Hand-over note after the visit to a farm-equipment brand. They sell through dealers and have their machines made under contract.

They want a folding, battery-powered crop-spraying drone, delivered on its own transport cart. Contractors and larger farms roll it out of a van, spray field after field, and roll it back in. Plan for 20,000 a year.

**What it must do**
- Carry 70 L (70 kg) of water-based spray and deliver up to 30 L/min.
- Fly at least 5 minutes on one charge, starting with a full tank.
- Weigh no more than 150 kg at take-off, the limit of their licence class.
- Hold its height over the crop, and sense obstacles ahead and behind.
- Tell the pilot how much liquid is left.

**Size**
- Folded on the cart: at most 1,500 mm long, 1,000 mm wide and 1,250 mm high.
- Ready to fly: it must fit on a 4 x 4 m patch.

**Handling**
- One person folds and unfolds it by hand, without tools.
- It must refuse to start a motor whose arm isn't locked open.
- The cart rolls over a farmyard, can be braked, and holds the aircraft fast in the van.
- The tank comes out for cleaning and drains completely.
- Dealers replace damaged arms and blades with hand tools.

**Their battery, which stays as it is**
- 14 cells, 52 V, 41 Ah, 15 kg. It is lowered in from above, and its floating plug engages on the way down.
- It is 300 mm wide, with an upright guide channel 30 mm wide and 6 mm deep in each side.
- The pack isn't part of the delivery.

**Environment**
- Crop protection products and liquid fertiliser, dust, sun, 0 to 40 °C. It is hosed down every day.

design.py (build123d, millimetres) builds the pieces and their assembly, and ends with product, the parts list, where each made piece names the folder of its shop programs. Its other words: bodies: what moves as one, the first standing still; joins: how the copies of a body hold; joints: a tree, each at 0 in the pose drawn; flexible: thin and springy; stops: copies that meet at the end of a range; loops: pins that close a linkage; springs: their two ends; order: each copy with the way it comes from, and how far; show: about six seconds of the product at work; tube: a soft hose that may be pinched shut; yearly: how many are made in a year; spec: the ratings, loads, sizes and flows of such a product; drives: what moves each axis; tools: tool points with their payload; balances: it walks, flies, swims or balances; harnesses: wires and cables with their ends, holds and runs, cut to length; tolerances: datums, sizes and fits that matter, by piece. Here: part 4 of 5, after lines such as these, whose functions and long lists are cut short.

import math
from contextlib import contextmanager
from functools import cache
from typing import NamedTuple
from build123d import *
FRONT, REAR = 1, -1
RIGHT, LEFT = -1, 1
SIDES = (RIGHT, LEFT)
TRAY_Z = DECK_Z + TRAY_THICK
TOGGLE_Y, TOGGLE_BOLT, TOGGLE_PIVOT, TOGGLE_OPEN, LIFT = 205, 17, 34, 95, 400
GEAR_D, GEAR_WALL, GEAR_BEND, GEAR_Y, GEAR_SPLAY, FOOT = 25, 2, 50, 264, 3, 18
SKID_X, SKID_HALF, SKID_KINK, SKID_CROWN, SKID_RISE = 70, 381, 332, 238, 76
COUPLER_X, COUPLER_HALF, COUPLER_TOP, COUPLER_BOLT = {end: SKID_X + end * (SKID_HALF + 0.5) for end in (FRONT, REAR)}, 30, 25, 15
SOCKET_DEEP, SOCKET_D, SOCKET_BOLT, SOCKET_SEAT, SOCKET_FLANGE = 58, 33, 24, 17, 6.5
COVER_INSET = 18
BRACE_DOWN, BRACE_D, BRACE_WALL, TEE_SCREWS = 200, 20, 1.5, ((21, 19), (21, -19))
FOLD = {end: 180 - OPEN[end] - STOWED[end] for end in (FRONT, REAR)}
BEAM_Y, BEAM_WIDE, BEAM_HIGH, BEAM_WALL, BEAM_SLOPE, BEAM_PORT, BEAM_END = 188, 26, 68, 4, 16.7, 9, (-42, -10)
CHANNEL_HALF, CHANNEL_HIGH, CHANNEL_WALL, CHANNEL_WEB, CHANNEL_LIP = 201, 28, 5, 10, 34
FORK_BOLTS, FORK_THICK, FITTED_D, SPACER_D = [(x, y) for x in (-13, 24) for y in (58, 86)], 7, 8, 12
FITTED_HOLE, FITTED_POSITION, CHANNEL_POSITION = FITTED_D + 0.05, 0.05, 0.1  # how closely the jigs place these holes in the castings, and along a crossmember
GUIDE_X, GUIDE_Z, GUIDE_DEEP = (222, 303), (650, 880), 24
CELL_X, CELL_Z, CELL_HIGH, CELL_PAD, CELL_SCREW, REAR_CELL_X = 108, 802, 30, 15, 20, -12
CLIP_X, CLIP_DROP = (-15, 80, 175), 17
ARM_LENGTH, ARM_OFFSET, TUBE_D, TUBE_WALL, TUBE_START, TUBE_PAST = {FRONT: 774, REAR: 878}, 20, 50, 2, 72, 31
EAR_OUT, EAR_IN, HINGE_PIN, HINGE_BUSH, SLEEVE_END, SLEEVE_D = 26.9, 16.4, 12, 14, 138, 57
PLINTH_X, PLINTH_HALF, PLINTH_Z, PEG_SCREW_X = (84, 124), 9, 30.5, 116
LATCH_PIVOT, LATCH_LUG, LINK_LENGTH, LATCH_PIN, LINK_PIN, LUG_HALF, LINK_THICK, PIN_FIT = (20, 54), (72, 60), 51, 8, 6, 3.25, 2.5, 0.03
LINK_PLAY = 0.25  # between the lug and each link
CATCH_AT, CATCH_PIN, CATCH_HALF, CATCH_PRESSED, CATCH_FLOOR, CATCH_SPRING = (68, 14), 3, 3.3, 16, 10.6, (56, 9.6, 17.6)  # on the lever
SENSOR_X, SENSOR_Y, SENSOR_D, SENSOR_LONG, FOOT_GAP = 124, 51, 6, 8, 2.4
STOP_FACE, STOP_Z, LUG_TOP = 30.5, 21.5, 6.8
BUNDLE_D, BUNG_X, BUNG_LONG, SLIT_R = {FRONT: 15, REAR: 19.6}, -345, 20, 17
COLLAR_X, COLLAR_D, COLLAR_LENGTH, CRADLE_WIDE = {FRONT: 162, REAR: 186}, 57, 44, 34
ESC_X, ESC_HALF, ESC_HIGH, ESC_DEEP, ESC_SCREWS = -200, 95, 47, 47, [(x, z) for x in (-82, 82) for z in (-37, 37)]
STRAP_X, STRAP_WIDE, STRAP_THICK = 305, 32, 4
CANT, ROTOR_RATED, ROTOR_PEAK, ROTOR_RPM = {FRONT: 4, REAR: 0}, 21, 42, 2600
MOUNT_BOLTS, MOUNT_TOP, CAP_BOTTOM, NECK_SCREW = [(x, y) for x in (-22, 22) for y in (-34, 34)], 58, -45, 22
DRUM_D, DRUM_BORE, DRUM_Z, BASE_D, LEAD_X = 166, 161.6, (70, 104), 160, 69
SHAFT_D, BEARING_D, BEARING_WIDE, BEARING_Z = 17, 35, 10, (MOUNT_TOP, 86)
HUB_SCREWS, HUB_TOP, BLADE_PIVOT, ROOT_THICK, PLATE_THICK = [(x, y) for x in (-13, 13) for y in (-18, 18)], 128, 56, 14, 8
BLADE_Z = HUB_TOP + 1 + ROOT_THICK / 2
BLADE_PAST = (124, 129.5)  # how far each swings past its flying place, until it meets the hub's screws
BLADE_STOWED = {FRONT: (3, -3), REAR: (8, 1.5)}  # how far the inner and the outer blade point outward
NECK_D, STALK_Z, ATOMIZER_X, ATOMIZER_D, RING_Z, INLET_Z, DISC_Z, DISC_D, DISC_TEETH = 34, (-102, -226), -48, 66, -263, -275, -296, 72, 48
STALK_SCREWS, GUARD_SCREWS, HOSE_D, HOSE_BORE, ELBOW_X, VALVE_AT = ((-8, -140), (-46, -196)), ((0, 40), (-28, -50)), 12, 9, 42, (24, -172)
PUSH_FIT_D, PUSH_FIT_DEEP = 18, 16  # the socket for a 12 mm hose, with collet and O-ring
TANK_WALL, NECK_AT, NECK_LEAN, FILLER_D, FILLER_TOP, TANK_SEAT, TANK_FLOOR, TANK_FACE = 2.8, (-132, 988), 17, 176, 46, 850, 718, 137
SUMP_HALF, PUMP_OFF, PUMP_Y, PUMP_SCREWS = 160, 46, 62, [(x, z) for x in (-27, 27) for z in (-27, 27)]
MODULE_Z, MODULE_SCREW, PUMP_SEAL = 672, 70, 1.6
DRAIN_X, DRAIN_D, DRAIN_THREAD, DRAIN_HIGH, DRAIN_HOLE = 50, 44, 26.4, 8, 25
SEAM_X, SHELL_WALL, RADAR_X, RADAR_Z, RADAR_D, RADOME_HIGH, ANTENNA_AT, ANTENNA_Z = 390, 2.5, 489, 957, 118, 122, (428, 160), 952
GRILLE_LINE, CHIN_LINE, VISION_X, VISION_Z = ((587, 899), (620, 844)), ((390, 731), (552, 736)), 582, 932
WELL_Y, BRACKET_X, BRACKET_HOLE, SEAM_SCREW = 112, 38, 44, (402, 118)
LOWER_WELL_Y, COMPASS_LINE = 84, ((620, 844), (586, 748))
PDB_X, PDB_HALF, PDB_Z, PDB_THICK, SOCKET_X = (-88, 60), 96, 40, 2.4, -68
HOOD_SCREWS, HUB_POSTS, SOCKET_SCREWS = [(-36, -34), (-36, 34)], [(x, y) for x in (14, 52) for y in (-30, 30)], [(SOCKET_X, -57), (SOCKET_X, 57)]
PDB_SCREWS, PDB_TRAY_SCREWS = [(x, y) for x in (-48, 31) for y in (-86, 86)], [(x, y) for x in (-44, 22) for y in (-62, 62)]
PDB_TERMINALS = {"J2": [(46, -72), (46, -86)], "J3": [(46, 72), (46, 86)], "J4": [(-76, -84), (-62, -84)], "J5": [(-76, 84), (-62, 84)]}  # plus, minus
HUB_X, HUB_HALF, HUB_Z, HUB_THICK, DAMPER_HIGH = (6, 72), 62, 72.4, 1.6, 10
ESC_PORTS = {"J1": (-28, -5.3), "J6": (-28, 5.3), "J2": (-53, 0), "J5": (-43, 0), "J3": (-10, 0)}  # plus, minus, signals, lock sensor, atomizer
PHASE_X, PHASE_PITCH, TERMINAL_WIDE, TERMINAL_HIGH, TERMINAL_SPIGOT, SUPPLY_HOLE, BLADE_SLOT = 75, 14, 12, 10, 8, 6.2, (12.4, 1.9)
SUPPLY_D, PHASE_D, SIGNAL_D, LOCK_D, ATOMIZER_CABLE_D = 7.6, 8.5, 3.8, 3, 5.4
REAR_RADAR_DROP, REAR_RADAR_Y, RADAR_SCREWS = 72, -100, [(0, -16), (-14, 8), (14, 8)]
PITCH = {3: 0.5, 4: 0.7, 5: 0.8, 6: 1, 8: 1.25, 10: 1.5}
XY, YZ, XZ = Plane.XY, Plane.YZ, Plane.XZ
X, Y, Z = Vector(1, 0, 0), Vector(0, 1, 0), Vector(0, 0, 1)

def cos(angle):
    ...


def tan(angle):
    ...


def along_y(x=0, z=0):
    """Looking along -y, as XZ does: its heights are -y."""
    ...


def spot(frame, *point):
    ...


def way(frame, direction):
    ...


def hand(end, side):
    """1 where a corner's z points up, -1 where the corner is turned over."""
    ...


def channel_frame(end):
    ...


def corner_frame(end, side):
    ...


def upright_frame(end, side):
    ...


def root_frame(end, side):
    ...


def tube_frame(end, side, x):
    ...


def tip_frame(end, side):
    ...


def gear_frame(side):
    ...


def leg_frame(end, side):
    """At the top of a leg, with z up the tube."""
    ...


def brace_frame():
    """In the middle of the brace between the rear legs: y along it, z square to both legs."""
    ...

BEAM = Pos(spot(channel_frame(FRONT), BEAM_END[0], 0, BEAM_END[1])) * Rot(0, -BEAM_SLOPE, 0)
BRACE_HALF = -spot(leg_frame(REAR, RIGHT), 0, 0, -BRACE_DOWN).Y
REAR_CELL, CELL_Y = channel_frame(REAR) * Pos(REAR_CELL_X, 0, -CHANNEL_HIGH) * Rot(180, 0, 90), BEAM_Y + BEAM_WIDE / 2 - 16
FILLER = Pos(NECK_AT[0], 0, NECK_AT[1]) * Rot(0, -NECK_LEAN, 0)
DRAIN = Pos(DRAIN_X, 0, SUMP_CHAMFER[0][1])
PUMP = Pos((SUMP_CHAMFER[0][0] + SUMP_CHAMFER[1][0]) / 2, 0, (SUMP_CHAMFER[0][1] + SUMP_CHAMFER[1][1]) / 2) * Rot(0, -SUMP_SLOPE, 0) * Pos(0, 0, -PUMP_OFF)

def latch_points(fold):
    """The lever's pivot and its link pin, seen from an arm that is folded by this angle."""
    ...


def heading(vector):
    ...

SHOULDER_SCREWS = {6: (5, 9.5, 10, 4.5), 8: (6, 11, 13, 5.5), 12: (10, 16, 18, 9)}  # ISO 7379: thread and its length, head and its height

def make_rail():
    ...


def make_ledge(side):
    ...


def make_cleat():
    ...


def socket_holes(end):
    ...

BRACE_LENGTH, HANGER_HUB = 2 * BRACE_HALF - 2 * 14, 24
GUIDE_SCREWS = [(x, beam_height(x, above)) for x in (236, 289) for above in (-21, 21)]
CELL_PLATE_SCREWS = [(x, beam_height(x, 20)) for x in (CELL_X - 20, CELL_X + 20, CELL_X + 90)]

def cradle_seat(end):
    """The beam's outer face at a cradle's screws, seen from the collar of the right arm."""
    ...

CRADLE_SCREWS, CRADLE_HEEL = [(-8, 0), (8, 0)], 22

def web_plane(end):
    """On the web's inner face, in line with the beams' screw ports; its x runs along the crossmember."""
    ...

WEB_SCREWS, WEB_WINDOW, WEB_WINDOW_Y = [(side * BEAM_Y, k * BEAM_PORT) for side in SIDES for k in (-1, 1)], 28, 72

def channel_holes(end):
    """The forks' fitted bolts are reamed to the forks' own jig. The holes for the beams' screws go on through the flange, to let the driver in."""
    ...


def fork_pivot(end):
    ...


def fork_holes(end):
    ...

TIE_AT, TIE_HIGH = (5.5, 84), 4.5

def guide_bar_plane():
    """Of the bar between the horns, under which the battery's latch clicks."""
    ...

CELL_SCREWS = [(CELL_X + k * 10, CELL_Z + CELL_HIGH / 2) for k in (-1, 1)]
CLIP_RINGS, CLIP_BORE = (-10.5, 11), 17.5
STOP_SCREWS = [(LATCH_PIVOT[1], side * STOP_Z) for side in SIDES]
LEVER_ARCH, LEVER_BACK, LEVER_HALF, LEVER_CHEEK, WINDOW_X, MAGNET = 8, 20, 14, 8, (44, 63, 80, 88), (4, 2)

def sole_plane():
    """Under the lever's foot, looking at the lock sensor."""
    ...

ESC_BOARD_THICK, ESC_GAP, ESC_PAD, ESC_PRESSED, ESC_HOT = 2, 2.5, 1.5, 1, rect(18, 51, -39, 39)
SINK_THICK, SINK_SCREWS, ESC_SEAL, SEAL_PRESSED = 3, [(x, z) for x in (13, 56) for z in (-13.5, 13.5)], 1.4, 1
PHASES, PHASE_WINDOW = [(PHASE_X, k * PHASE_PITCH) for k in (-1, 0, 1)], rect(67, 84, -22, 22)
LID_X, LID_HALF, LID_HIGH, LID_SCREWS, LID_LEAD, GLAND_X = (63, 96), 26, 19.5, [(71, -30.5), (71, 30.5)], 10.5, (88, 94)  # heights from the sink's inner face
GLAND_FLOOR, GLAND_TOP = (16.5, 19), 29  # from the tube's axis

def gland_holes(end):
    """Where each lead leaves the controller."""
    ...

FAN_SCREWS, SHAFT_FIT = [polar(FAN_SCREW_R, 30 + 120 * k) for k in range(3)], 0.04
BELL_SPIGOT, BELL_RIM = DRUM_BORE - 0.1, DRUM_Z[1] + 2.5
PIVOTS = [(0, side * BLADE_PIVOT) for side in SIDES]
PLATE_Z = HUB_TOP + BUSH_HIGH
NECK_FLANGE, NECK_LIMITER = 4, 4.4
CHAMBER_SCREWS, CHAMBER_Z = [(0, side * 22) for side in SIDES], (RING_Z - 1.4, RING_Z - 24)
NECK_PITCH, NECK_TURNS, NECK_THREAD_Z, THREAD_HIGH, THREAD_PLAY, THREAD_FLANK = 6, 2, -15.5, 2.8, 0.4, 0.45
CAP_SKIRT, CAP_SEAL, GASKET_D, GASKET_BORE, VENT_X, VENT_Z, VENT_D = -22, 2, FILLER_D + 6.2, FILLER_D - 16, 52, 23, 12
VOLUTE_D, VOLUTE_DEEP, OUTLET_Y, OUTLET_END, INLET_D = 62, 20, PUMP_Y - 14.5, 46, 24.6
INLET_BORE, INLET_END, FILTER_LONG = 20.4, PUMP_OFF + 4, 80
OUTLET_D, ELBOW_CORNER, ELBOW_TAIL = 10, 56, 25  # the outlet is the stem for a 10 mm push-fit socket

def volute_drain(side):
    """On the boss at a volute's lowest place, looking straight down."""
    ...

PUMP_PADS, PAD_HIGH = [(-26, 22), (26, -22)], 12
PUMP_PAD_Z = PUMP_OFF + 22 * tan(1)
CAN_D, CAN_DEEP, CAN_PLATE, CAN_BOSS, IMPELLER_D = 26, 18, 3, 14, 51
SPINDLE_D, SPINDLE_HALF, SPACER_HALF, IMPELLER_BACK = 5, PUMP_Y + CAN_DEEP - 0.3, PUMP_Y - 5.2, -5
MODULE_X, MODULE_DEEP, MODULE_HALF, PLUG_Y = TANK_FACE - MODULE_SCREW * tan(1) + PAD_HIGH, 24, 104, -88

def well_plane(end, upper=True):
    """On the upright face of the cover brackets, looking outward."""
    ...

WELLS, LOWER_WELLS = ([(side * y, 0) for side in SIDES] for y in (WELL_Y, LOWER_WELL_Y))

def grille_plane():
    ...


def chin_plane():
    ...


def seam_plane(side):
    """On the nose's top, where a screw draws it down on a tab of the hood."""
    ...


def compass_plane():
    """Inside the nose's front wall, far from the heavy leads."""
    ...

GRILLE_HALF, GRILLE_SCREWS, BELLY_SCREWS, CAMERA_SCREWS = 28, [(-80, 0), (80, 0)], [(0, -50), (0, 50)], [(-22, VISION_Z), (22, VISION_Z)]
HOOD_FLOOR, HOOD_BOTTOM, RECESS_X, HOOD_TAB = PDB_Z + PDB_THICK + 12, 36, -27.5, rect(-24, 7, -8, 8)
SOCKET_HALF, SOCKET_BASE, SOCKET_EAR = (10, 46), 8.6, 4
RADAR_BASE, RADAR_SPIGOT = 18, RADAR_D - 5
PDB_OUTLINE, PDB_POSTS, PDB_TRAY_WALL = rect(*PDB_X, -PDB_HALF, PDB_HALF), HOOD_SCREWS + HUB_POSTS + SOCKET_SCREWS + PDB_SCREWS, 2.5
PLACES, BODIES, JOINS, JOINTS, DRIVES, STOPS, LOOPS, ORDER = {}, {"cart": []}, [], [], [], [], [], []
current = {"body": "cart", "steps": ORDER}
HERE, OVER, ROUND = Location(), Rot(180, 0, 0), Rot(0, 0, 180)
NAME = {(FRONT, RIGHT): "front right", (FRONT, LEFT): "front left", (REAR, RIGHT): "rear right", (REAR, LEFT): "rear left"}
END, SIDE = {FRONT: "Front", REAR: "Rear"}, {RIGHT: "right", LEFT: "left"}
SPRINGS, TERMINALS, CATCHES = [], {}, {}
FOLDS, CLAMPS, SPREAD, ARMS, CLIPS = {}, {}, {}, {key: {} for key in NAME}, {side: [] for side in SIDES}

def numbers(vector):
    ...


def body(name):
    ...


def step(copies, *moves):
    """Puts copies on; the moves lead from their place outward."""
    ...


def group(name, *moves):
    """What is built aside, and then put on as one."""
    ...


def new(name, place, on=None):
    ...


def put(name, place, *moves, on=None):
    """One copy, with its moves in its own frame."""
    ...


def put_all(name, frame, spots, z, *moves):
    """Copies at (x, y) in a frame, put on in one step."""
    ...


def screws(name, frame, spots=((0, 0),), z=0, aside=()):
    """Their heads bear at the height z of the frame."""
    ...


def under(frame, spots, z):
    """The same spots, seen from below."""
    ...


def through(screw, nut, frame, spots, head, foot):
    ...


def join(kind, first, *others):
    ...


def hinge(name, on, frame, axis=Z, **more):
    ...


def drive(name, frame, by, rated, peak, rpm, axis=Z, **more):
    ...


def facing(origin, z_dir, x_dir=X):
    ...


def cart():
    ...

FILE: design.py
def toggle_clamp(end, side, coupler):
    place, name = Pos(COUPLER_X[end], side * TOGGLE_Y, TRAY_Z) * (ROUND if side == RIGHT else HERE), f"{END[end].lower()} clamp"
    base, arm, foot = new("Toggle base", place), new("Toggle arm", place, name), new("Toggle pad", place, name)
    step([base, arm, foot, new("Toggle handle", place, name)], Z * 60)
    screws("Cap screw M5x8", place, [(-TOGGLE_BOLT, 0), (TOGGLE_BOLT, 0)], 3, [-Y * 50])
    CLAMPS[hinge(name, "cart", place * Pos(0, 0, TOGGLE_PIVOT), X, range=[0, TOGGLE_OPEN], holds_by=[base, arm])] = TOGGLE_OPEN
    STOPS.append({"joint": name, "at": 0, "between": [foot, coupler]})


def centre_frame():
    put("Front crossmember", channel_frame(FRONT))
    for side in SIDES:
        put(f"Beam {SIDE[side]}", Pos(0, side * BEAM_Y, 0) * BEAM, -X * 30)
    put("Rear crossmember", channel_frame(REAR), X * 60)
    for end in END:
        screws("Cap screw M8x25", channel_frame(end) * web_plane(end).location, WEB_SCREWS)
        put_all("Cover bracket", channel_frame(end), [(0, side * WELL_Y) for side in SIDES], 0, Z * 30)
        screws("Cap screw M4x10", channel_frame(end), [(BRACKET_X - 16, side * WELL_Y) for side in SIDES], CHANNEL_HIGH + 4)
    below = under(channel_frame(FRONT), [(0, side * LOWER_WELL_Y) for side in SIDES], 0)
    put_all("Lower bracket", *below, Z * 30)
    screws("Cap screw M4x10", below[0], [(BRACKET_X - 16, y) for _, y in below[1]], CHANNEL_HIGH + 4)
    put_all("Frame grommet", channel_frame(REAR) * web_plane(REAR).location, [(side * WEB_WINDOW_Y, 0) for side in SIDES], 0, Z * 14)
    pads = []
    for side in SIDES:
        inner, outer = (Pos(0, side * (BEAM_Y + k * BEAM_WIDE / 2), 0) * XZ.location for k in (-1, 1))
        inward = lambda frame, spots, z: (frame, spots, z) if side == LEFT else under(frame, spots, -z)
        outward = lambda frame, spots, z: (frame, spots, z) if side == RIGHT else under(frame, spots, -z)
        with group(f"{SIDE[side]} guide", Y * -side * 30):
            bar = Pos(0, (side - RIGHT) * -guide_bar_plane().origin.Y, 0) * guide_bar_plane().location
            join("press", put(f"Battery guide {SIDE[side]}", HERE), put("Guide bar", bar * Pos(0, 0, -35), Z * 80))
        screws("Button screw M4x8", *inward(inner, GUIDE_SCREWS, 3), [Z * 30])
        put("Cell plate", outer * Pos(0, 0, -side * 1.5), Z * -side * 20)
        screws("Button screw M4x8", *outward(outer, CELL_PLATE_SCREWS, 3))
        pads.append(load_cell(Pos(CELL_X, side * CELL_Y, CELL_Z)))
        screws("Button screw M4x10", *outward(outer, CELL_SCREWS, 3))
        for x in CLIP_X:
            clip = Pos(0, side * BEAM_Y, 0) * BEAM * Pos((x - BEAM.position.X) / cos(BEAM_SLOPE), 0, -BEAM_HIGH / 2) * (ROUND if side == LEFT else HERE)
            CLIPS[side].append((put("Clip", clip, -Z * 20), clip))
            screws("Button screw M4x8", clip * OVER, z=3)
    pads.append(load_cell(REAR_CELL))
    screws("Cap screw M4x30", REAR_CELL, [(-CELL_SCREW, 0), (CELL_SCREW, 0)], CELL_HIGH - 5)
    return pads


def load_cell(place):
    copies = [new("Load cell", place), new("Load cell buffer", place * Pos(0, 0, CELL_HIGH))]
    step(copies, way(place, Z * 40))
    return copies[1]


def pump_face(side):
    return PUMP * Pos(0, side * PUMP_Y, 0) * Rot(-side * 90, 0, 0) * Rot(0, 0, side * 45)


def pump(side):
    """The impeller turns in a closed can; the motor's magnets drag it round from outside."""
    face, name = pump_face(side), f"{SIDE[side]} pump"
    motor = face * Pos(0, 0, CAN_PLATE)
    put("Pump seal", face * Pos(0, 0, -PUMP_SEAL / 2), Z * 10)
    with group(f"{name} can", way(face, Z * (170 if side == RIGHT else 40))):
        put("Pump can", face)
        if side == RIGHT:
            put("Pump spindle", PUMP * XZ.location, -Z * 10)
        with body(name), group(f"{name} impeller", way(face, -Z * 170)):
            impeller, magnet = put("Impeller", face), put("Impeller magnet", face * Pos(0, 0, 1), Z * 20)
            join("glue", impeller, magnet)
        if side == RIGHT:
            put("Spindle spacer", PUMP * XZ.location * Pos(0, 0, -SPACER_HALF), -Z * 150)
    by = [new("Pump motor", motor), new("Pump rotor", motor, name)]
    step(by, way(face, Z * 30))
    screws("Cap screw M3x12", motor, PUMP_SCREWS, 4)
    join("magnet", magnet, by[1])  # they don't touch: the coupling turns the impeller 1:1 through the can's wall
    drive(name, face, by, 0.15, 0.4, 9000)

def spray_tank(buffers):
    tank, rim = put("Tank", HERE), FILLER * Pos(0, 0, FILLER_TOP)
    for side in SIDES:
        join("weld", tank, put("Tank pad", facing((TANK_FACE - MODULE_SCREW * tan(1), side * MODULE_SCREW, MODULE_Z + 16), X, Y * side), Z * 20))
    for x, y in PUMP_PADS:
        join("weld", tank, put("Tank pad", PUMP * facing((x, y, PUMP_PAD_Z), -Z, Y * y), Z * 20))
    seats = [Pos(CELL_X, side * CELL_Y, TANK_SEAT + 2.5 - (260 - CELL_Y) * tan(2)) * Rot(side * 2, 0, 0) * (ROUND if side == RIGHT else HERE) * Pos(0, -7 * tan(2), 0) for side in SIDES]
    feet = [put("Tank foot", seat, -Z * 10) for seat in seats] + [put("Rear tank foot", Pos(spot(REAR_CELL, 0, 0, CELL_HIGH + CELL_PAD - 4).X, 0, TANK_FLOOR), -Z * 10)]
    for foot, buffer in zip(feet, buffers):
        join("weld", tank, foot)
        join("press", foot, buffer)
    join("weld", tank, put("Drain boss", DRAIN, -Z * 10))
    put("Drain plug", DRAIN * Pos(0, 0, -DRAIN_HIGH), -Z * 12)
    module = Pos(MODULE_X, 0, MODULE_Z)
    put("Spray module", module, X * 30)
    screws("Tapping screw 4.2x13", module * YZ.location, [(side * MODULE_SCREW, 16) for side in SIDES], 4, [Z * 20])
    plug = module * Pos(MODULE_DEEP, PLUG_Y, 0)
    copies = [new("Payload plug", plug), new("Plug ring", plug)]
    step(copies, X * 20)
    join("press", copies[0], "Spray module-1")  # plugged in, and held by its locking ring
    with group("pumps", way(PUMP, -Z * (FILTER_LONG + 15))):
        housing = put("Pump body", PUMP)
        put("Sump seal", PUMP * Pos(0, 0, PUMP_OFF), Z * 25)
        join("press", housing, put("Strainer", PUMP * Pos(0, 0, INLET_END), Z * 12))
        for side in SIDES:
            join("press", housing, *put_all("Pump insert", pump_face(side), PUMP_SCREWS, 0, Z * 8))  # knurled, and set in hot
            put("Volute plug", PUMP * volute_drain(side).location, Z * 12)
            pump(side)
            join("press", housing, put("Pump elbow", PUMP * Pos(0, side * OUTLET_Y, 0), X * 20))  # held by its collet, and sealed by its O-ring
    put("Pump cradle", PUMP, -Z * 90)
    screws("Tapping screw 4.2x13", *under(PUMP, PUMP_PADS, PUMP_PAD_Z - PAD_HIGH - 4), [Z * 70])
    with body("tank cap"), group("tank cap", way(rim, Z * 26)):
        cap, gasket = put("Tank cap", rim), put("Cap gasket", rim * Pos(0, 0, -0.2), -Z * 30)
        join("press", cap, gasket, put("Breather valve", rim * Pos(VENT_X, 0, VENT_Z), Z * 20))
    current["steps"][-1] |= {"lead": NECK_PITCH, "at": numbers(rim.position)}
    hinge("tank cap", "aircraft", rim, type="screw", pitch=NECK_PITCH, range=[0, 360 * NECK_TURNS + 60], comes_out=True, holds_by=[gasket, tank])
    STOPS.append({"joint": "tank cap", "at": 0, "between": [gasket, tank]})
    return tank


def controller(end, frame, tube):
    """The board is screwed to the heat sink, and four long screws draw sink, tray and saddle round the tube."""
    wall, fins, sink = frame * XZ.location, ESC_DEEP - ESC_GAP, frame * Pos(0, -ESC_DEEP, 0)
    name, face = f"controller {len(PLACES.get('Heat sink', [])) + 1}", frame * facing((0, -fins, 0), Y)
    tray = put("Controller tray", frame, -Y * 40)
    gland = put(f"{END[end]} lead gland", frame, -Y * 40)
    join("press", tray, gland)
    with group(name, way(frame, -Y * 45)):
        board = put("Controller board", face)
        terminals = put_all("Power terminal", *under(face, PHASES, 0), Z * 10)
        join("solder", board, *terminals)
        with group(f"{name} sink", way(frame, -Y * 25)):
            join("glue", put("Heat sink", sink), put("Thermal pad", wall * Pos(0, 0, fins + ESC_PRESSED - ESC_PAD), -Z * 10), put("Controller seal", sink * Pos(0, ESC_SEAL, 0), Y * 10))
        screws("Button screw M3x6", face, SINK_SCREWS, ESC_BOARD_THICK)
    join("clamp", put("Controller saddle", frame, Y * 40), tube)
    screws("Cap screw M4x60", *under(wall, ESC_SCREWS, -4))
    put("Terminal seal", sink, -Y * 25)
    return {"shut": f"@{name}", "gland": gland, "board": board, "terminals": terminals, "sink": sink}


def motor(tip, rotor):
    base = put("Motor base", tip)
    for z, move in zip(BEARING_Z, (-Z * 15, Z * 15)):
        place = tip * Pos(0, 0, z)
        rings = [new("Bearing outer ring", place), new("Bearing inner ring", place, rotor)]
        if move.Z > 0:
            put("Bearing spacer", tip * Pos(0, 0, BEARING_Z[0] + BEARING_WIDE), Z * 35, on=rotor)
        step(rings, way(tip, move))
        join("press", base, rings[0])
    stator = put("Stator", tip, Z * 30)
    join("glue", base, stator)
    with body(rotor):
        with group(f"{rotor} bell", way(tip, Z * 50)):
            bell = put("Bell", tip)
            join("press", bell, put("Motor shaft", tip, Z * 65))
            ring = put("Magnet ring", tip, -Z * 50)
            join("glue", bell, ring)
            put("Fan cap", tip, Z * 20)
            screws("Cap screw M3x6", tip, FAN_SCREWS, BELL_RIM + 2.5, [Z * 10])
        put("Shaft washer", tip * Pos(0, 0, MOUNT_TOP - 2), -Z * 10)
        screws("Button screw M8x16", tip * OVER, z=2 - MOUNT_TOP)
    return [stator, ring]


def propeller(end, side, tip, rotor):
    outward, anticlockwise, spread = hand(end, side), end == -side, {}
    with body(rotor):
        put("Hub", tip, Z * 20)
        screws("Cap screw M6x25", tip, HUB_SCREWS, HUB_TOP)
        put_all("Blade bush", tip, PIVOTS, HUB_TOP, Z * 20)
        put_all("Friction washer", tip, PIVOTS, HUB_TOP, Z * 20)
        for k, angle, past, word in zip((-1, 1), BLADE_STOWED[end], BLADE_PAST, ("inner", "outer")):
            turn, name = 180 - outward * angle, f"{NAME[end, side]} {word} blade"
            place = tip * Pos(0, k * outward * BLADE_PIVOT, BLADE_Z) * Rot(0, 0, turn)
            with group(name, way(place, Z * 25)):
                sense = "anticlockwise" if anticlockwise else "clockwise"
                core, blade = put(f"Blade core {sense}", place, on=name), put(f"Blade {sense}", place, Z * 25, on=name)
            join("overmould", blade, core)
            washer = put("Friction washer", place * Pos(0, 0, ROOT_THICK / 2), Z * 10)
            spread[name] = 90 - k * angle
            hinge(name, rotor, place, Z * -k * outward, range=[0, spread[name] + past], holds_by=[washer, blade], after={f"{NAME[end, side]} arm": FOLD[end]})
        put_all("Wave washer", tip, PIVOTS, HUB_TOP + ROOT_THICK + 2, Z * 10)
        put("Clamp plate", tip * Pos(0, 0, PLATE_Z), Z * 10)
        screws("Cap screw M8x35", tip, PIVOTS, PLATE_Z + PLATE_THICK)
    SPREAD.update(spread)
    return spread, Z if anticlockwise else -Z


def atomizer(side, tip, elbow):
    wall, centre, name = tip * XZ.location, tip * Pos(ATOMIZER_X, 0, 0), f"{SIDE[side]} atomizer"
    with group(name, way(tip, -Z * 30)):
        by = [new("Atomizer motor", centre), new("Atomizer shaft", centre, name)]
        step(by)
        put("Atomizer ring", centre * Pos(0, 0, RING_Z), -Z * 40)
        chamber = put("Atomizer chamber", centre, -Z * 40)
        screws("Cap screw M3x35", *under(centre, CHAMBER_SCREWS, CHAMBER_Z[1]))
        with body(name):
            put("Atomizer disc", centre * Pos(0, 0, DISC_Z), -Z * 15)
            screws("Cap screw M3x8", centre * OVER, z=1 - DISC_Z)
        put("Stalk left", tip, Y * 40)
        put("Atomizer neck", tip, -Y * 40)
        put("Stalk right", tip, -Y * 40)
        screws("Tapping screw 3.5x16", wall, STALK_SCREWS, 7, [Z * 20])
    flange = under(tip, [(0, k * NECK_SCREW) for k in SIDES], CAP_BOTTOM - NECK_LIMITER)
    put_all("Neck limiter", *flange, Z * 6)
    screws("Button screw M4x12", *flange)
    # 12000 rpm at a light flow, about 4400 at 15 L/min; this way round, the drag on the disc tightens its screw
    drive(name, centre, by, 0.15, 0.4, 12000, -Z)
    upper = put("Upper hose", wall, -Y * 20)
    valve = put("Drip valve", tip * Pos(VALVE_AT[0], 0, VALVE_AT[1]), -Z * 15, X * 50)
    lower = new("Lower hose", wall)
    current["steps"].append({"put": [lower], "in_place": "threaded"})
    join("press", upper, elbow, valve)
    join("press", lower, valve, chamber)
    for hose, at, along in ((upper, (ELBOW_X, 0, -14), -Z), (upper, (VALVE_AT[0], 0, VALVE_AT[1] + 26), Z), (lower, (VALVE_AT[0], 0, VALVE_AT[1] - 26), -Z), (lower, (ATOMIZER_X + ATOMIZER_D / 2 + 4, 0, INLET_Z), X)):
        band = new("Hose clamp", tip * facing(at, along, Y))
        current["steps"].append({"put": [band], "in_place": "opened"})
        join("clamp", band, hose)
    put("Guard right", tip, -Y * 60)
    put("Guard left", tip, Y * 60)
    for frame, (upper, lower), _ in ((wall, GUARD_SCREWS, 0), under(wall, GUARD_SCREWS, 0)):
        put_all("Short limiter", frame, [upper], 50.1, Z * 30)
        screws("Button screw M4x12", frame, [upper], 50.1, [Z * 15])
        put_all("Long limiter", frame, [lower], 16, Z * 60)
    through("Cap screw M4x40", "Lock nut M4", wall, GUARD_SCREWS[1:], 16, -16)
    ARMS[REAR, side] |= {"elbow": elbow, "atomizer": by[0]}


def arm_tube(end, side):
    tube = put(f"{END[end]} arm tube", tube_frame(end, side, ARM_LENGTH[end]))
    place = tube_frame(end, side, COLLAR_X[end])
    collar = put("Collar", place, -X * (COLLAR_X[end] - TUBE_START + 30))
    through("Cap screw M3x16", "Lock nut M3", place, [(0, COLLAR_D / 2 + 4)], 5, -5)
    join("clamp", collar, tube)
    ARMS[end, side] |= {"tube": tube, "collar": collar}
    return tube


def arm_fittings(end, side, tube):
    tip, rotor = tip_frame(end, side), f"{NAME[end, side]} rotor"
    ARMS[end, side]["bung"] = put(f"{END[end]} bung", tube_frame(end, side, ARM_LENGTH[end] + BUNG_X) * YZ.location, Z * (TUBE_PAST + 5 - BUNG_X))  # drawn in with the leads
    join("press", tube, ARMS[end, side]["bung"])
    ARMS[end, side] |= controller(end, tube_frame(end, side, ARM_LENGTH[end] + ESC_X), tube)
    with group(f"{NAME[end, side]} plug", way(tip, X * 25)):  # the hose is pushed into the elbow before the plug goes in
        plug = put("Tube plug", tip * Pos(TUBE_PAST, 0, 0))
        elbow = put("Hose elbow" if end == REAR else "Blanking cap", tip * Pos(TUBE_PAST + 3, 0, 0), X * 25)
    join("press", plug, tube, elbow)
    join("glue", tube, put("Motor mount", tip, Z * 40))
    with group(f"{NAME[end, side]} motor", way(tip, Z * 20)):
        by = motor(tip, rotor)
    ARMS[end, side]["cap"] = put("Mount cap", tip, -Z * 40)
    join("glue", tube, ARMS[end, side]["cap"])
    screws("Cap screw M6x75", *under(tip, MOUNT_BOLTS, -6))
    put("Terminal lid", ARMS[end, side]["sink"], -Y * 25)
    screws("Cap screw M3x8", ARMS[end, side]["sink"] * XZ.location, LID_SCREWS, 12)
    spread, axis = propeller(end, side, tip, rotor)
    drive(rotor, tip, by, ROTOR_RATED, ROTOR_PEAK, ROTOR_RPM, axis, after={current["body"]: FOLD[end], **spread})
    if end == REAR:
        atomizer(side, tip, elbow)
    ARMS[end, side]["stator"] = by[0]


def stop_screws(root):
    """Their heads meet the latch pin when the arm is open; they are set until the lever snaps shut, and locked by their nuts."""
    face, spots, _ = under(root * YZ.location, STOP_SCREWS, 0)
    put_all("Jam nut M5", face, spots, -STOP_FACE - (STOP_Z - 4) * tan(1), Z * 10)
    return put_all("Stop screw", face, spots, -LATCH_PIVOT[0] - LATCH_PIN / 2 - 3.5, Z * 14)


def latch(name, root, lever, link):
    """Lever and links draw the arm against its stop screws; a spring catch locks the lever, and a magnet in its foot tells the lock sensor."""
    (x, seat, top), catch_body = CATCH_SPRING, f"{name} catch"
    with body(f"{name} lever"), group(f"{name} lever", way(lever, Y * 40)):
        casting = put("Latch lever", lever)
        join("glue", casting, put("Latch magnet", lever * sole_plane().location * Pos(0, 0, -MAGNET[1]), Z * 8))
        spring = put("Catch spring", lever * facing((x, seat, 0), Y), Z * 20)
        catch = put("Latch catch", lever, Y * 40, on=catch_body)
        join("press", casting, put("Catch pin", lever * Pos(*CATCH_AT, -LEVER_CHEEK), Z * 25))
    with body(f"{name} link"):
        pins, half = [(0, 0), (LINK_LENGTH, 0)], LUG_HALF + LINK_PLAY + LINK_THICK
        for k in SIDES:
            put("Latch link", link * Pos(0, 0, k * (half - LINK_THICK / 2) - LINK_THICK / 2), Z * k * 4, X * -70, Z * k * 40)
        put_all("Link pin", link, pins, half, Z * 25)
        put_all("Lock nut M5", *under(link, pins, -half), Z * 12)
    hinge(f"{name} lever", "aircraft", lever)
    hinge(f"{name} link", f"{name} arm", link)
    CATCHES[hinge(catch_body, f"{name} lever", lever * Pos(*CATCH_AT), range=[0, CATCH_PRESSED])] = CATCH_PRESSED
    STOPS.append({"joint": catch_body, "at": 0, "between": [catch, casting]})
    SPRINGS.append({"copy": spring, "from": [f"{name} lever", numbers(spot(lever, x, seat, 0))], "to": [catch_body, numbers(spot(lever, x, top, 0))]})
    LOOPS.append({"between": [f"{name} link", f"{name} lever"], "at": numbers(spot(link, LINK_LENGTH, 0, 0)), "axis": numbers(way(root, Z))})


def arm(end, side):
    """With its latch and its fork, which slides on the crossmember's end."""
    corner, root, name, upright = corner_frame(end, side), root_frame(end, side), NAME[end, side], upright_frame(end, side)
    (pivot, pin), lug, top = latch_points(FOLD[end]), Vector(*LATCH_LUG), CHANNEL_HIGH + FORK_THICK
    with body(f"{name} arm"):
        sleeve = put("Arm sleeve", root)
        join("press", sleeve, *(put("Hinge bush", root * turn * Pos(0, 0, EAR_OUT), Z * 15) for turn in (HERE, OVER)))
        put("Arm grommet", tube_frame(end, side, TUBE_START) * YZ.location, Z * 90)
        with group(f"{name} tube", way(root, X * 90)):
            tube = arm_tube(end, side)
        join("glue", sleeve, tube)
        for turn in (HERE, OVER):  # their ends stand in holes of the tube, which they set while the epoxy cures, and lock after
            screws("Button screw M5x8", tube_frame(end, side, PEG_SCREW_X) * turn, z=PLINTH_Z)
        ARMS[end, side]["sensor"] = put("Lock sensor", root * along_y(SENSOR_X).offset(-SENSOR_Y).location, -Z * 12)
        join("glue", sleeve, ARMS[end, side]["sensor"])
        arm_fittings(end, side, tube)
    latch(name, root, root * Pos(pivot) * Rot(0, 0, heading(pin - pivot)), root * Pos(lug) * Rot(0, 0, heading(pin - lug)))
    with body(f"{name} arm"):
        stops = stop_screws(root)
    forks = [put(f"{END[end]} fork {letter}", corner, Z * k * 40) for letter, k in (("A", 1), ("B", -1))]
    put("Hinge pin", upright * Pos(0, 0, top), Z * 90)
    put("Washer M10", upright * OVER * Pos(0, 0, top), Z * 20)
    put("Lock nut M10", upright * OVER * Pos(0, 0, top + 2), Z * 18)
    dowel = put("Latch pin", corner * Pos(*fork_pivot(end), -top), Z * 75)
    join("press", dowel, *forks)
    ARMS[end, side] |= {"stop": stops[0], "dowel": dowel}


def corner(end, side):
    frame, upright, name = corner_frame(end, side), upright_frame(end, side), NAME[end, side]
    bolts = [(end * x, -side * y) for x, y in FORK_BOLTS]
    put_all("Crush sleeve", frame, FORK_BOLTS, CHANNEL_WALL - CHANNEL_HIGH, X * 60)
    ARMS[end, side]["tie mount"] = put("Tie mount", frame * Pos(*TIE_AT, CHANNEL_WALL - CHANNEL_HIGH), Z * 10, -Y * 80)
    join("glue", ARMS[end, side]["tie mount"], f"{END[end]} crossmember-1")
    holder = tube_frame(end, side, COLLAR_X[end])
    cradle = put(f"{END[end]} cradle {SIDE[side]}", holder, Y * 40)
    seat = tube_frame(end, RIGHT, COLLAR_X[end]) * cradle_seat(end).location
    screws("Button screw M4x10", seat if side == RIGHT else facing(seat.position - Y * 2 * seat.position.Y, Y, way(seat, X)), CRADLE_SCREWS, 3.5)
    with group(f"{name} arm", way(holder, Y * 130)):
        arm(end, side)
    # Folded, the cradle holds the arm; open, the toggle holds it against the stop screws, and the catch locks the toggle
    FOLDS[hinge(f"{name} arm", "aircraft", frame, range=[0, FOLD[end]], holds_by=[ARMS[end, side]["collar"], cradle], after={f"{name} catch": CATCH_PRESSED})] = FOLD[end]
    STOPS.append({"joint": f"{name} arm", "at": 0, "between": [ARMS[end, side]["collar"], cradle]})
    STOPS.append({"joint": f"{name} arm", "at": FOLD[end], "between": [ARMS[end, side]["stop"], ARMS[end, side]["dowel"]]})
    step([new(f"{END[end]} leg socket {SIDE[side]}", leg_frame(end, side))], way(upright, -Z * 25))
    put_all("Washer M8", upright, bolts, CHANNEL_HIGH + FORK_THICK, Z * 10)  # they keep the shoulders short of the socket, so that the bolts clamp
    put_all("Fitted bolt", upright, bolts, CHANNEL_HIGH + FORK_THICK + 1.6, Z * 85)


def radar(name, seat, *aside):
    """Screwed on from behind a wall of 5."""
    base, floor = put("Radar base", seat, Z * 30), seat * Pos(0, 0, 2.5)
    by = [new("Radar drive", floor), new("Radar array", floor, name)]
    step(by, way(seat, Z * 40))
    screws("Button screw M4x12", *under(seat, RADAR_SCREWS, -5), aside)
    join("glue", base, put("Radome", seat * Pos(0, 0, RADAR_BASE), Z * 130))
    drive(name, seat, by, 0.05, 0.1, 900)


def landing_gear():
    feet, legs = {}, {}
    for side in SIDES:
        plane = gear_frame(side)
        for end in END:
            legs[end, side] = new(f"{END[end]} leg", plane)
            step([legs[end, side]], way(leg_frame(end, side), -Z * 65))
            at = spot(leg_frame(end, side), 0, 0, -SOCKET_BOLT)
            if end == FRONT:
                put(f"Leg cover {SIDE[side]}", facing(at, way(plane, Y)) * Pos(0, -side * COVER_INSET, 0), Y * side * 70)
            through("Cap screw M5x45", "Lock nut M5", facing(at, way(plane, Z) * -side), [(0, 0)], SOCKET_SEAT + 3 * (end == FRONT), -SOCKET_SEAT)
        put("Skid", plane * Pos(SKID_X, 0, 0), -Y * 40)
        for end in END:
            centre = plane * Pos(COUPLER_X[end], 0, 0)
            feet[end, side] = [put("Coupler half", centre * Rot(0, turn, 0), Z * 25) for turn in (0, 180)][0]
            through("Cap screw M5x45", "Lock nut M5", centre, [(-COUPLER_BOLT, 0), (COUPLER_BOLT, 0)], 17, -17)
    middle = brace_frame()
    with group("brace", way(middle, Z * 200)):
        tube = Pos(middle.position) * Rot(0, 90, 0)
        brace = put("Brace", tube)
        hanger = facing(middle.position + Vector(0, REAR_RADAR_Y, -REAR_RADAR_DROP), Y, -X)
        put("Radar hanger", hanger, -Z * 150)
        through("Cap screw M4x35", "Lock nut M4", tube, [(0, REAR_RADAR_Y - HANGER_HUB + 10)], 14.5, -14.5)
        radar("rear radar", hanger)
    for side in SIDES:
        tee = middle * Pos(0, side * BRACE_HALF, 0) * (OVER if side == LEFT else HERE)
        put("Tee B", tee, -Z * 25)
        join("clamp", put("Tee A", tee, Z * 25), brace, legs[REAR, side])
        screws("Tapping screw 3.5x16", tee, [(x, y) for y, x in TEE_SCREWS], 6)
    return feet


def avionics():
    frame, top = channel_frame(FRONT), PDB_Z + PDB_THICK
    put("Power tray", frame, Z * 20)
    screws("Button screw M4x8", frame, PDB_TRAY_SCREWS, CHANNEL_HIGH + PDB_TRAY_WALL, [Z * 10])
    with group("power board", way(frame, Z * 40)):
        board = put("Power board", frame * Pos(0, 0, PDB_Z))
        join("solder", board, put("Battery socket", frame * Pos(SOCKET_X, 0, top), Z * 20))
        for ref, pair in PDB_TERMINALS.items():
            TERMINALS[ref] = put_all("Power terminal", frame, pair, top, Z * 10)
            join("solder", board, *TERMINALS[ref])
    screws("Button screw M4x8", frame, PDB_SCREWS, top)
    screws("Button screw M4x12", frame, SOCKET_SCREWS, top + SOCKET_EAR)
    put("Socket seal", frame * Pos(SOCKET_X, 0, top), Z * 45)
    put_all("Short spacer", frame, HOOD_SCREWS, top, Z * 12)
    put_all("Long spacer", frame, HUB_POSTS, top, Z * 12)
    put_all("Board damper", frame, HUB_POSTS, HUB_Z - DAMPER_HIGH, Z * 10)
    put("Flight board", frame * Pos(0, 0, HUB_Z), Z * 30)
    screws("Button screw M4x6", frame, HUB_POSTS, HUB_Z + HUB_THICK)


def covers():
    frame = channel_frame(FRONT)
    with group("hood", way(frame, Z * 100)):
        join("press", put("Hood", frame), *(put("Hood insert", seam_plane(side).location * Pos(0, 0, -SHELL_WALL), -Z * 8) for side in SIDES))  # knurled, and set in hot
    screws("Button screw M4x8", frame, HOOD_SCREWS, HOOD_FLOOR + SHELL_WALL)
    with group("nose", X * 220):
        nose = put("Nose", HERE)
        with group("grille", grille_plane().z_dir * 20):
            join("glue", put("Grille", grille_plane().location), put("Grille mesh", grille_plane().location, -Z * 10))
        join("glue", nose, put("Compass", compass_plane().location, Z * 20, way(compass_plane().location.inverse(), -X * 220)))
        through("Button screw M4x12", "Lock nut M4", grille_plane().location, GRILLE_SCREWS, 3, -SHELL_WALL)
        put("Vision module", Pos(VISION_X, 0, VISION_Z), X * 20)
        screws("Cap screw M3x8", *under(YZ.location, CAMERA_SCREWS, VISION_X - SHELL_WALL))
        put("Radio module", chin_plane().location, Z * 20)
        through("Button screw M4x12", "Lock nut M4", chin_plane().location, BELLY_SCREWS, 3, -SHELL_WALL)
        join("glue", nose, *put_all("Antenna", HERE, [(ANTENNA_AT[0], side * ANTENNA_AT[1]) for side in SIDES], ANTENNA_Z, Z * 10))
        radar("front radar", Pos(RADAR_X, 0, RADAR_Z), -X * 130)
    put("Tail", HERE, -X * 150)
    for end in END:
        screws("Cap screw M4x10", well_plane(end).location, WELLS, 3, [Z * 170])
    screws("Cap screw M4x10", well_plane(FRONT, False).location, LOWER_WELLS, 3, [Z * 170])
    for side in SIDES:
        screws("Button screw M3x6", seam_plane(side).location)


def strap(side):
    """A transport piece: it is pulled off by hand and put aside before the blades are spread."""
    name, place = f"{SIDE[side]} strap", tube_frame(REAR, side, STRAP_X) * (HERE if hand(REAR, side) > 0 else Rot(0, 180, 0))
    copy = put("Blade strap", place, Y * 150, on=name)
    JOINTS.append({"name": name, "type": "slide", "on": f"{NAME[REAR, side]} arm", "moves": name, "at": numbers(place.position), "axis": numbers(way(place, Y)), "range": [0, 150],
                   "loose": True, "holds_by": [copy, ARMS[REAR, side]["tube"]]})


cart()
with body("aircraft"), group("aircraft", Z * 150):
    BUFFERS = centre_frame()
    for side in SIDES:
        corner(REAR, side)
    with group("spray tank", Z * 420):
        TANK = spray_tank(BUFFERS)
    for side in SIDES:
        corner(FRONT, side)
    FEET = landing_gear()
    avionics()
    covers()
    for side in SIDES:
        strap(side)
for end, side in ((REAR, RIGHT), (FRONT, LEFT)):
    toggle_clamp(end, side, FEET[end, side])
JOINTS.insert(0, {"name": "lift", "type": "slide", "on": "cart", "moves": "aircraft", "at": [0, 0, TRAY_Z], "axis": [0, 0, 1], "range": [0, LIFT], "loose": True, "after": CLAMPS})
SPIN = {entry["joint"]: 1080 for entry in DRIVES}
# From the tank to each pump's outlet; then, after flow meter and hose, from each rear arm's elbow to its atomizer
FLOWS = [{"of": "water", "bar": bar, "in": numbers(start), "out": numbers(end), "bore": 2} for side in SIDES for bar, start, end in (
    (0, spot(PUMP, 0, 0, INLET_END + FILTER_LONG + 20), spot(PUMP, ELBOW_CORNER, side * OUTLET_Y, ELBOW_TAIL - 2)),
    (0.5, spot(tip_frame(REAR, side), TUBE_PAST - 13, 0, 0), spot(tip_frame(REAR, side), ATOMIZER_X + ATOMIZER_D / 2 - 2, 0, INLET_Z)))]


def thread(male, d, pitch, start, end):
    return {"male": male, "d": d, "pitch": pitch, "from": numbers(start), "to": numbers(end)}


def shoulder_thread(d, length):
    thread_d, long = SHOULDER_SCREWS[d][:2]
    return [thread(True, thread_d, PITCH[thread_d], Z * -length, Z * (-length - long))]


def spacer_threads(length):
    return [thread(True, 4, 0.7, Z * 0, Z * -7), thread(False, 4, 0.7, Z * length, Z * (length - 8))]


def fitted_holes(holes, size=None, flip=(1, 1, 1), position=FITTED_POSITION):
    """The holes for the fitted bolts are held in place to each other, from the face that they start on."""
    turn = lambda point: numbers(value * sign for value, sign in zip(point, flip))
    features = [{"at": turn(hole.at + hole.along * 3), "d": hole.d, "position": position} | ({"size": size} if size else {}) for hole in holes]
    return {"general": "ISO 2768-mK", "datums": [turn(holes[0].at + (holes[1].at - holes[0].at) / 4), features[0]["at"], features[3]["at"]], "features": features}


def tolerances(end):
    channel, fork = ([hole for hole in holes(end) if hole.d == FITTED_HOLE] for holes in (channel_holes, fork_holes))
    socket = [hole for hole in socket_holes(end) if hole.kind == "tap"]
    return {f"{END[end]} crossmember": fitted_holes(channel, "H7", position=CHANNEL_POSITION), f"{END[end]} fork A": fitted_holes(fork, "H7"), f"{END[end]} fork B": fitted_holes(fork, "H7", (1, 1, -1)),
            f"{END[end]} leg socket right": fitted_holes(socket), f"{END[end]} leg socket left": fitted_holes(socket, flip=(1, -1, 1))}


def placed(name, piece):
    return [place * piece for place in PLACES[name]]


# Wiring
# 52 V from the battery socket: 330 A in hover with a full tank, 420 A with every motor at its 5 kW. Each controller takes 100 A by a pair of 16 mm2 leads, and the spray module 6.5 A through a fuse.
#   Each controller drives its lift motor by three AWG 4 leads; a rear one also feeds its atomizer, which has its own driver, through a fuse. The spray module feeds both pumps.
#   The rated 21 N m takes 143 A in two phases at a time, or 117 A rms in each. The controller measures all three, and allows twice that for the seconds of a climb.
#   The supply leads are soldered into their controller, and screwed to the power board; the motor's leads are screwed to the controller, under the terminal lid.
# 5 V, twice, from U1 and U2 of the power board: the flight board, which runs on either.
# 24 V, 1 A, three times: from U3 for front radar, vision module and compass, from U4 for the rear radar and the load cells, from U5 for the radio. Each outlet has its own fuse.
# The four controllers have a CAN bus of their own, and a throttle wire each, should it fail. A second bus joins sensors, radio, battery and spray module.
# Each controller reads its arm's lock sensor, and doesn't start its motor unless the lever is shut. The motors run without sensors or brakes; the battery's own switch and fuse cut the drives.

HARNESSES, POWER, FLIGHT, NOSE_FRAME = [], "Power board-1", "Flight board-1", channel_frame(FRONT)
HOSE = {"kind": "black PU hose with 8 mm bore", "d": HOSE_D}  # its thick wall keeps it round in the hinges
ARM_RUN = {FRONT: ARM_LENGTH[FRONT] - 220, REAR: ARM_LENGTH[REAR] - 222}  # from the tie to the bung
ROUND_THE_PIN = {FRONT: [(9, 50, 0), (19, 8, 0), (4, -21, 0)], REAR: [(13, 46, 0), (18.5, 3, 0), (3, -20, 0)]}  # the rear bundles, with their hoses, take an even sweep


def port(board, ref, **more):
    return {"board": board, "ref": ref, **more}


def lead(copy, frame, at, out, by="lead", **more):
    return {"on": copy, "by": by, "at": numbers(spot(frame, *at)), "out": numbers(way(frame, out)), **more}


def hold(frame, at, along, **more):
    return {"at": numbers(spot(frame, *at)), "along": numbers(way(frame, Vector(along).normalized())), **more}


def via(frame, *points):
    return [numbers(spot(frame, *point)) for point in points]


def sided(side, *points):
    return [[x, side * y, z] for x, y, z in points]


def harness(name, after, ends, runs, holds=None, wires=(), cables=()):
    """A run is its cover, then ends and holds in turn, with the free length and the points between them."""
    laid = [{"via": row, "cover": cover} if cover else row for cover, *row in runs]
    HARNESSES.append({"name": name, "after": after, "ends": ends, "holds": holds or {}, "runs": laid, "wires": list(wires), "cables": list(cables)})


def ring(copy, out, **more):
    """A lug under a terminal's screw."""
    place = PLACES["Power terminal"][int(copy.split("-")[1]) - 1]
    return lead(copy, place, (0, 0, TERMINAL_HIGH), X, "ring M5", row=numbers(way(place, Z)), **more) | {"out": numbers(out)}


def sensor_cable(start, end, rail, amps, bus=("CANH", "CANL")):
    cores = zip((rail, *bus, "GND"), ("red", "white", "yellow", "black"), (amps, 0.05, 0.05, amps))
    return {"kind": "4x0.14 screened cable", "d": SIGNAL_D, "from": start, "to": end, "cores": [[net, str(pin), str(pin), colour, load] for pin, (net, colour, load) in enumerate(cores, 1)]}


def power_cable(start, end, rail, amps, signals=("CANH", "CANL")):
    cores = zip((rail, "GND", *signals), ("red", "black", "white", "yellow"), (amps, amps, 0.05, 0.05))
    return {"kind": "4x0.5 cable", "d": ATOMIZER_CABLE_D, "from": start, "to": end, "cores": [[net, str(pin), str(pin), colour, load] for pin, (net, colour, load) in enumerate(cores, 1)]}


def gland_hold(end, side, ref):
    """The lead is drawn back through the gland as the controller is shut."""
    x, z, _ = gland_holes(end)[ref]
    return hold(tube_frame(end, side, ARM_LENGTH[end] + ESC_X), (x, -sum(GLAND_FLOOR) / 2, z), Y, by=ARMS[end, side]["gland"], after=ARMS[end, side]["shut"])

def arm_harness(end, side):
    """From the power board round the hinge pin and through the tube to the controller. As the arm opens, the slack slides into the tube, in its braid."""
    arm, name, corner, k = ARMS[end, side], NAME[end, side], corner_frame(end, side), list(NAME).index((end, side))
    esc, root, thick = tube_frame(end, side, ARM_LENGTH[end] + ESC_X), root_frame(end, side), BUNDLE_D[end]
    plus, minus = (ring(copy, way(NOSE_FRAME, X if end == FRONT else Y * side)) for copy in TERMINALS[f"J{2 + k}"])
    bung, board = tube_frame(end, side, ARM_LENGTH[end] + BUNG_X + BUNG_LONG / 2), arm["board"]
    ends = {"plus": plus, "minus": minus, "bus": port(POWER, f"J{6 + k}", keyed="label"), "J2": port(board, "J2", fitted_in_place=True, after=board),
            **{ref: port(board, ref, out=numbers(way(esc, Y)), after=board) for ref in ("J1", "J6")}}
    holds = {"tie": hold(corner, (*TIE_AT, CHANNEL_WALL - CHANNEL_HIGH + TIE_HIGH + thick / 2 + 0.8), -Y, tie=arm["tie mount"]), "bung": hold(bung, (0, 0, 0), X, by=arm["bung"]),
             **{f"gland {ref}": gland_hold(end, side, ref) for ref in ("J1", "J6", "J2")}}
    runs = [["braid", "tie", ARM_RUN[end], *via(corner, *ROUND_THE_PIN[end]), *via(root, (40, 21, 0), (TUBE_START, ARM_OFFSET, 0), (130, ARM_OFFSET, 0)), "bung"],
            [None, "bung", 125, *via(esc, (-55, 4, 7)), "gland J1", 24, "J1"], [None, "bung", 125, *via(esc, (-55, 4, -7)), "gland J6", 24, "J6"],
            [None, "bung", 106, *via(esc, (-78, 12, 0)), "gland J2", 17.5, "J2"]]
    wires = [["VBAT", "plus.1", "J1.1", "16 mm2 red silicone", 100], ["GND", "minus.1", "J6.1", "16 mm2 black silicone", 100]]
    cables = [sensor_cable("bus", "J2", f"THROTTLE{k + 1}>THROTTLE", 0.05, ("MOTOR_H", "MOTOR_L"))]
    lock = [[net, str(pin), str(pin), colour, 0.01] for pin, (net, colour) in enumerate((("+3V3", "red"), ("LOCK", "white"), ("GND", "black")), 1)]
    harness(f"{name} lock".capitalize(), arm["gland"], {"sensor": lead(arm["sensor"], root, (SENSOR_X, SENSOR_Y - SENSOR_LONG, 0), -Y), "board": port(board, "J5", fitted_in_place=True, after=board)},
            [[None, "sensor", ARM_LENGTH[end] - 445, *via(root, (136, 33, 0), (200, 39, 0)), "bung", 122, *via(esc, (-66, 14, 0)), "gland", 17.5, "board"]],
            {"bung": hold(bung, (0, SLIT_R, 0), X, by=arm["bung"]), "gland": gland_hold(end, side, "J5")}, cables=[{"kind": "3x0.14 cable", "d": LOCK_D, "from": "sensor", "to": "board", "cores": lock}])
    if end == FRONT:
        holds["split"] = hold(NOSE_FRAME, (52, side * 98, 2), (-1, side * 0.5, -0.15))
        runs += [[None, "plus", 92, *via(NOSE_FRAME, (92, side * 76, 34)), "split"], [None, "minus", 88, *via(NOSE_FRAME, (90, side * 88, 34)), "split"],
                 [None, "bus", 180, *via(NOSE_FRAME, (40, side * 92, 76), (95, side * 96, 45)), "split"], ["braid", "split", 73, "tie"]]
    else:
        clips, web = CLIPS[side], channel_frame(REAR) * web_plane(REAR).location
        ends |= {"meter": lead("Spray module-1", Pos(MODULE_X, 0, MODULE_Z), (12, side * (MODULE_HALF + 12 - PUSH_FIT_DEEP), -12), Y * side, "fitting"),
                 "elbow": lead(arm["elbow"], tip_frame(end, side), (TUBE_PAST + 1, 0, 0), -X, "fitting", after=arm["elbow"])}
        holds |= {"split": hold(HERE, (327, side * 128, 812), (0, side * 0.3, -1)), "join": hold(HERE, (-125, side * 135, 622), (-1, -side, 0.2)),
                  "hose": hold(clips[0][1], (8.5, CLIP_RINGS[1], -CLIP_DROP), X * side, by=clips[0][0]),
                  **{f"clip{n}": hold(place, (8.5, CLIP_RINGS[0], -CLIP_DROP), X * side, by=copy) for n, (copy, place) in enumerate(clips, 1)}}
        runs += [[None, "plus", 98, *via(NOSE_FRAME, (-77, side * 122, 34)), "split"], [None, "minus", 98, *via(NOSE_FRAME, (-66, side * 123, 34)), "split"],
                 [None, "bus", 155, *via(NOSE_FRAME, (-46, side * 106, 72), (-66, side * 130, 45)), "split"], [None, "probe", 175, *via(NOSE_FRAME, (-38, side * 110, 76), (-66, side * 137, 46)), "split"],
                 ["braid", "split", 230, *sided(side, (324, 156, 760), (306, 190, 746), (270, 199, 738)), "clip3", 101, "clip2", 101, "clip1", 160, *sided(side, (-70, 186, 630)), "join"],
                 [None, "meter", 228, *sided(side, (152, 158, 662), (110, 176, 668)), "hose", 152, *sided(side, (-70, 172, 624)), "join"],
                 ["braid", "join", 225, *sided(side, (-172, 86, 640)), *via(web, (side * WEB_WINDOW_Y, 0, -2)), *via(corner, (-2, 140, 0)), "tie"],
                 [None, "bung", 385, *via(esc, (-40, 16, 0), (60, 12, 0)), "elbow"]]
        cables += [HOSE | {"from": "meter", "to": "elbow"}, sensor_cable("probe", "sensor", f"+24V_J{13 if side == RIGHT else 12}", 0.5 if side == RIGHT else 0.05)]
        if side == RIGHT:
            leg, brace = leg_frame(REAR, RIGHT), Pos(brace_frame().position)
            ends |= {"probe": port(POWER, "J13", keyed="label"), "sensor": lead("Radar drive-1", PLACES["Radar drive"][0], (0, 0, 0), -Z)}
            holds["leg"] = hold(leg, (0, GEAR_D / 2 + 2, -110), -Z, tie="Rear leg-1")
            holds["brace"] = hold(brace, (BRACE_D / 2 + 2, -175, 0), Y, tie="Brace-1")
            runs.append([None, "join", 270, [-160, -118, 590], [-230, -180, 540], "leg", 120, "brace", 142, *via(brace, (14, -150, -30), (2, -135, -66)), "sensor"])
        else:
            ends |= {"probe": port(POWER, "J12", keyed="label"), "sensor": lead("Load cell-3", REAR_CELL, (-28, 0, 8), -X)}
            runs.append([None, "join", 195, [-185, 105, 655], [-232, 70, 678], "sensor"])
    harness(f"{name} arm".capitalize(), arm["gland"], ends, runs, holds, wires, cables)


def motor_harness(end, side):
    """From the controller's terminals, past the mount, and up through the motor's base."""
    arm, tip, esc = ARMS[end, side], tip_frame(end, side), tube_frame(end, side, ARM_LENGTH[end] + ESC_X)
    ends = {"motor": lead(arm["stator"], tip, (LEAD_X, 0, MOUNT_TOP), -Z, row=numbers(way(tip, Y)), pitch=9)}
    inboard = -hand(end, side)
    holds = {"join": hold(esc, (140, -55, 0), X)}
    runs = [["sleeve", "join", 210, *via(tip, *((x, inboard * y, z) for x, y, z in ((0, 53, -10), (36, 50, -10), (62, 26, 2), (LEAD_X, 4, 30)))), "motor"]]
    for phase, terminal, (_, y) in zip("UVW", arm["terminals"], PHASES):
        ends[phase] = ring(terminal, way(esc, X), mm2=25)  # tube lugs 25-5
        runs.append([None, phase, 59 if y else 55, *via(arm["sink"], (GLAND_X[1] + 4, -LID_LEAD, -y)), "join"])
    harness(f"{NAME[end, side]} motor".capitalize(), arm["cap"], ends, runs, holds, [[f"PHASE_{phase}", f"{phase}.1", f"motor.{pin}", "AWG4 black silicone", 117] for pin, phase in enumerate("UVW", 1)])
    if end == REAR:
        ends = {"esc": port(arm["board"], "J3", fitted_in_place=True, after=arm["board"]), "motor": lead(arm["atomizer"], tip, (ATOMIZER_X + 14, 0, STALK_Z[1] + 8), Z)}
        points = via(esc, (ESC_PORTS["J3"][0], -12, 0), (20, 1, 0), (80, -6, -10 * hand(end, side))) + via(tip, (-30, 0, -12), (-2, 0, -30), (0, 0, -100), (2, 0, -138), (-12, 0, -172))
        harness(f"{SIDE[side]} atomizer".capitalize(), arm["gland"], ends, [[None, "esc", 450, *points, "motor"]], cables=[power_cable("esc", "motor", "ATOMIZER", 3.8, ("DISC_SET", "DISC_SPEED"))])


def side_harnesses(side, k):
    module, name = Pos(MODULE_X, 0, MODULE_Z), SIDE[side].capitalize()
    ends = {"board": port(POWER, f"J{9 + k}", keyed="label"), "cell": lead(f"Load cell-{k}", PLACES["Load cell"][k - 1], (28, 0, 10), X)}
    holds = {"tape": hold(Pos(0, side * BEAM_Y, 0) * BEAM, (-100, 0, BEAM_HIGH / 2 + 2), -X, by="tape", on=f"Beam {SIDE[side]}-1")}
    harness(f"{name} load cell", POWER, ends, [[None, "board", 240, *sided(side, (385, 115, 905), (345, 160, 880), (305, 186, 846)), "tape", 120, "cell"]], holds, cables=[sensor_cable("board", "cell", f"+24V_J{9 + k}", 0.05)])
    ends = {"module": lead("Spray module-1", module, (12, side * 84, -31.4), -Z), "motor": lead(f"Pump motor-{k}", PLACES["Pump motor"][k - 1], (50, -side * 19, 44), Y * -side)}
    harness(f"{name} pump", "@pumps", ends, [[None, "module", 185, "motor"]], cables=[power_cable("module", "motor", "PAYLOAD", 2.9)])
    ends = {"pump": lead(f"Pump elbow-{k}", PUMP, (ELBOW_CORNER, side * OUTLET_Y, ELBOW_TAIL - PUSH_FIT_DEEP), Z, "fitting"), "meter": lead("Spray module-1", module, (12, side * OUTLET_Y, PUSH_FIT_DEEP - 44), -Z, "fitting")}
    harness(f"{name} pump hose", "@pumps", ends, [[None, "pump", 147, *sided(side, (175, OUTLET_Y, 570)), "meter"]], cables=[HOSE | {"from": "pump", "to": "meter"}])
    ends = {"board": port(FLIGHT, f"J{4 + k}", exit=[0, side, 0]), "antenna": lead(f"Antenna-{k}", HERE, (ANTENNA_AT[0], side * ANTENNA_AT[1] * 0.95, ANTENNA_Z - 3), -Z)}
    harness(f"{name} antenna", "@hood", ends, [[None, "board", 145, *sided(side, (440, 100, 895), (432, 142, 905)), "antenna"]], cables=[{"kind": "coax", "d": 1.4, "from": "board", "to": "antenna", "amps": 0.05}])


for end, side in NAME:
    arm_harness(end, side)
    motor_harness(end, side)
for k, side in enumerate(SIDES, 1):
    side_harnesses(side, k)
# A Micro-Fit contact on 0.75 mm2 is rated 8.5 A where two of them carry current
harness("Payload", POWER, {"board": port(POWER, "J14", amps=8.5), "plug": lead("Spray module-1", PLACES["Payload plug"][0], (30, 0, 0), X, "M12 power", drawn="Payload plug-1")},
        [[None, "board", 445, [372, -84, 915], [345, -128, 905], [322, -148, 850], [336, -110, 760], [332, -140, 668], [312, -164, 644], "tape", 140, [226, -140, 642], [224, -102, 664], "plug"]],
        {"tape": hold(HERE, (275, -165, GUIDE_Z[0] - 3.3), -X, by="tape", on="Battery guide right-1")}, cables=[power_cable("board", "plug", "PAYLOAD", 6.5) | {"kind": "4x0.75 cable", "d": 6.4}])
FLIGHT_LINKS = {("J15", "J1"): ["+5V_A", "GND", *(f"THROTTLE{k}" for k in (1, 2, 3, 4))], ("J16", "J2"): ["+5V_B", "GND", "MOTOR_H", "MOTOR_L", "CANH", "CANL", "GND"]}
for side, ((power, flight), nets) in zip(SIDES, FLIGHT_LINKS.items()):  # thin and slack, so that the dampers stay free
    harness(f"Flight board {SIDE[side]}", FLIGHT, {"power": port(POWER, power), "flight": port(FLIGHT, flight)}, [[None, "power", 100, *via(NOSE_FRAME, (-5, side * 40, 92), (5, side * 22, 102)), "flight"]],
            wires=[[net, f"power.{pin}", f"flight.{pin}", f"AWG28 {colour} silicone", 0.4 if pin < 3 else 0.05] for pin, (net, colour) in enumerate(zip(nets, ("red", "black", "white", "yellow", "green", "blue", "black")), 1)])
for name, ref, unit, run, amps in (("Front radar", "J17", lead("Radar drive-2", PLACES["Radar drive"][1], (0, 0, 0), -Z), [120, [485, 17, 882], [500, 8, 915]], 0.5),
                                      ("Vision", "J18", lead("Vision module-1", HERE, (VISION_X, 0, VISION_Z), -X), [145, [485, 4, 878], [540, 0, 915]], 0.2),
                                      ("Radio", "J19", lead("Radio module-1", chin_plane().location, (0, 0, 0), -Z), [190, [485, -17, 878], [510, -12, 830]], 0.4),
                                      ("Compass", "J20", lead("Compass-1", compass_plane().location, (0, 0, 8), Z), [170, [485, -6, 878], [545, -3, 830]], 0.05)):
    harness(name, "@hood", {"board": port(POWER, ref, keyed="coloured housing", after=POWER), "unit": unit}, [["twisted", "board", *run, "unit"]],
            wires=[[net, f"board.{pin}", f"unit.{pin}", f"AWG26 {colour}", load] for pin, (net, colour, load) in enumerate(((f"+24V_{ref}", "red", amps), ("CANH", "white", 0.05), ("CANL", "yellow", 0.05), ("GND", "black", amps)), 1)])


if __name__ == "__main__":
    assembly = Compound(children=[
        *placed("Rail", make_rail()),  # Rail
        *placed("Ledge right", make_ledge(RIGHT)),  # Ledge right
        *placed("Ledge left", make_ledge(LEFT)),  # Ledge left
        *placed("Cleat", make_cleat()),  # Cleat
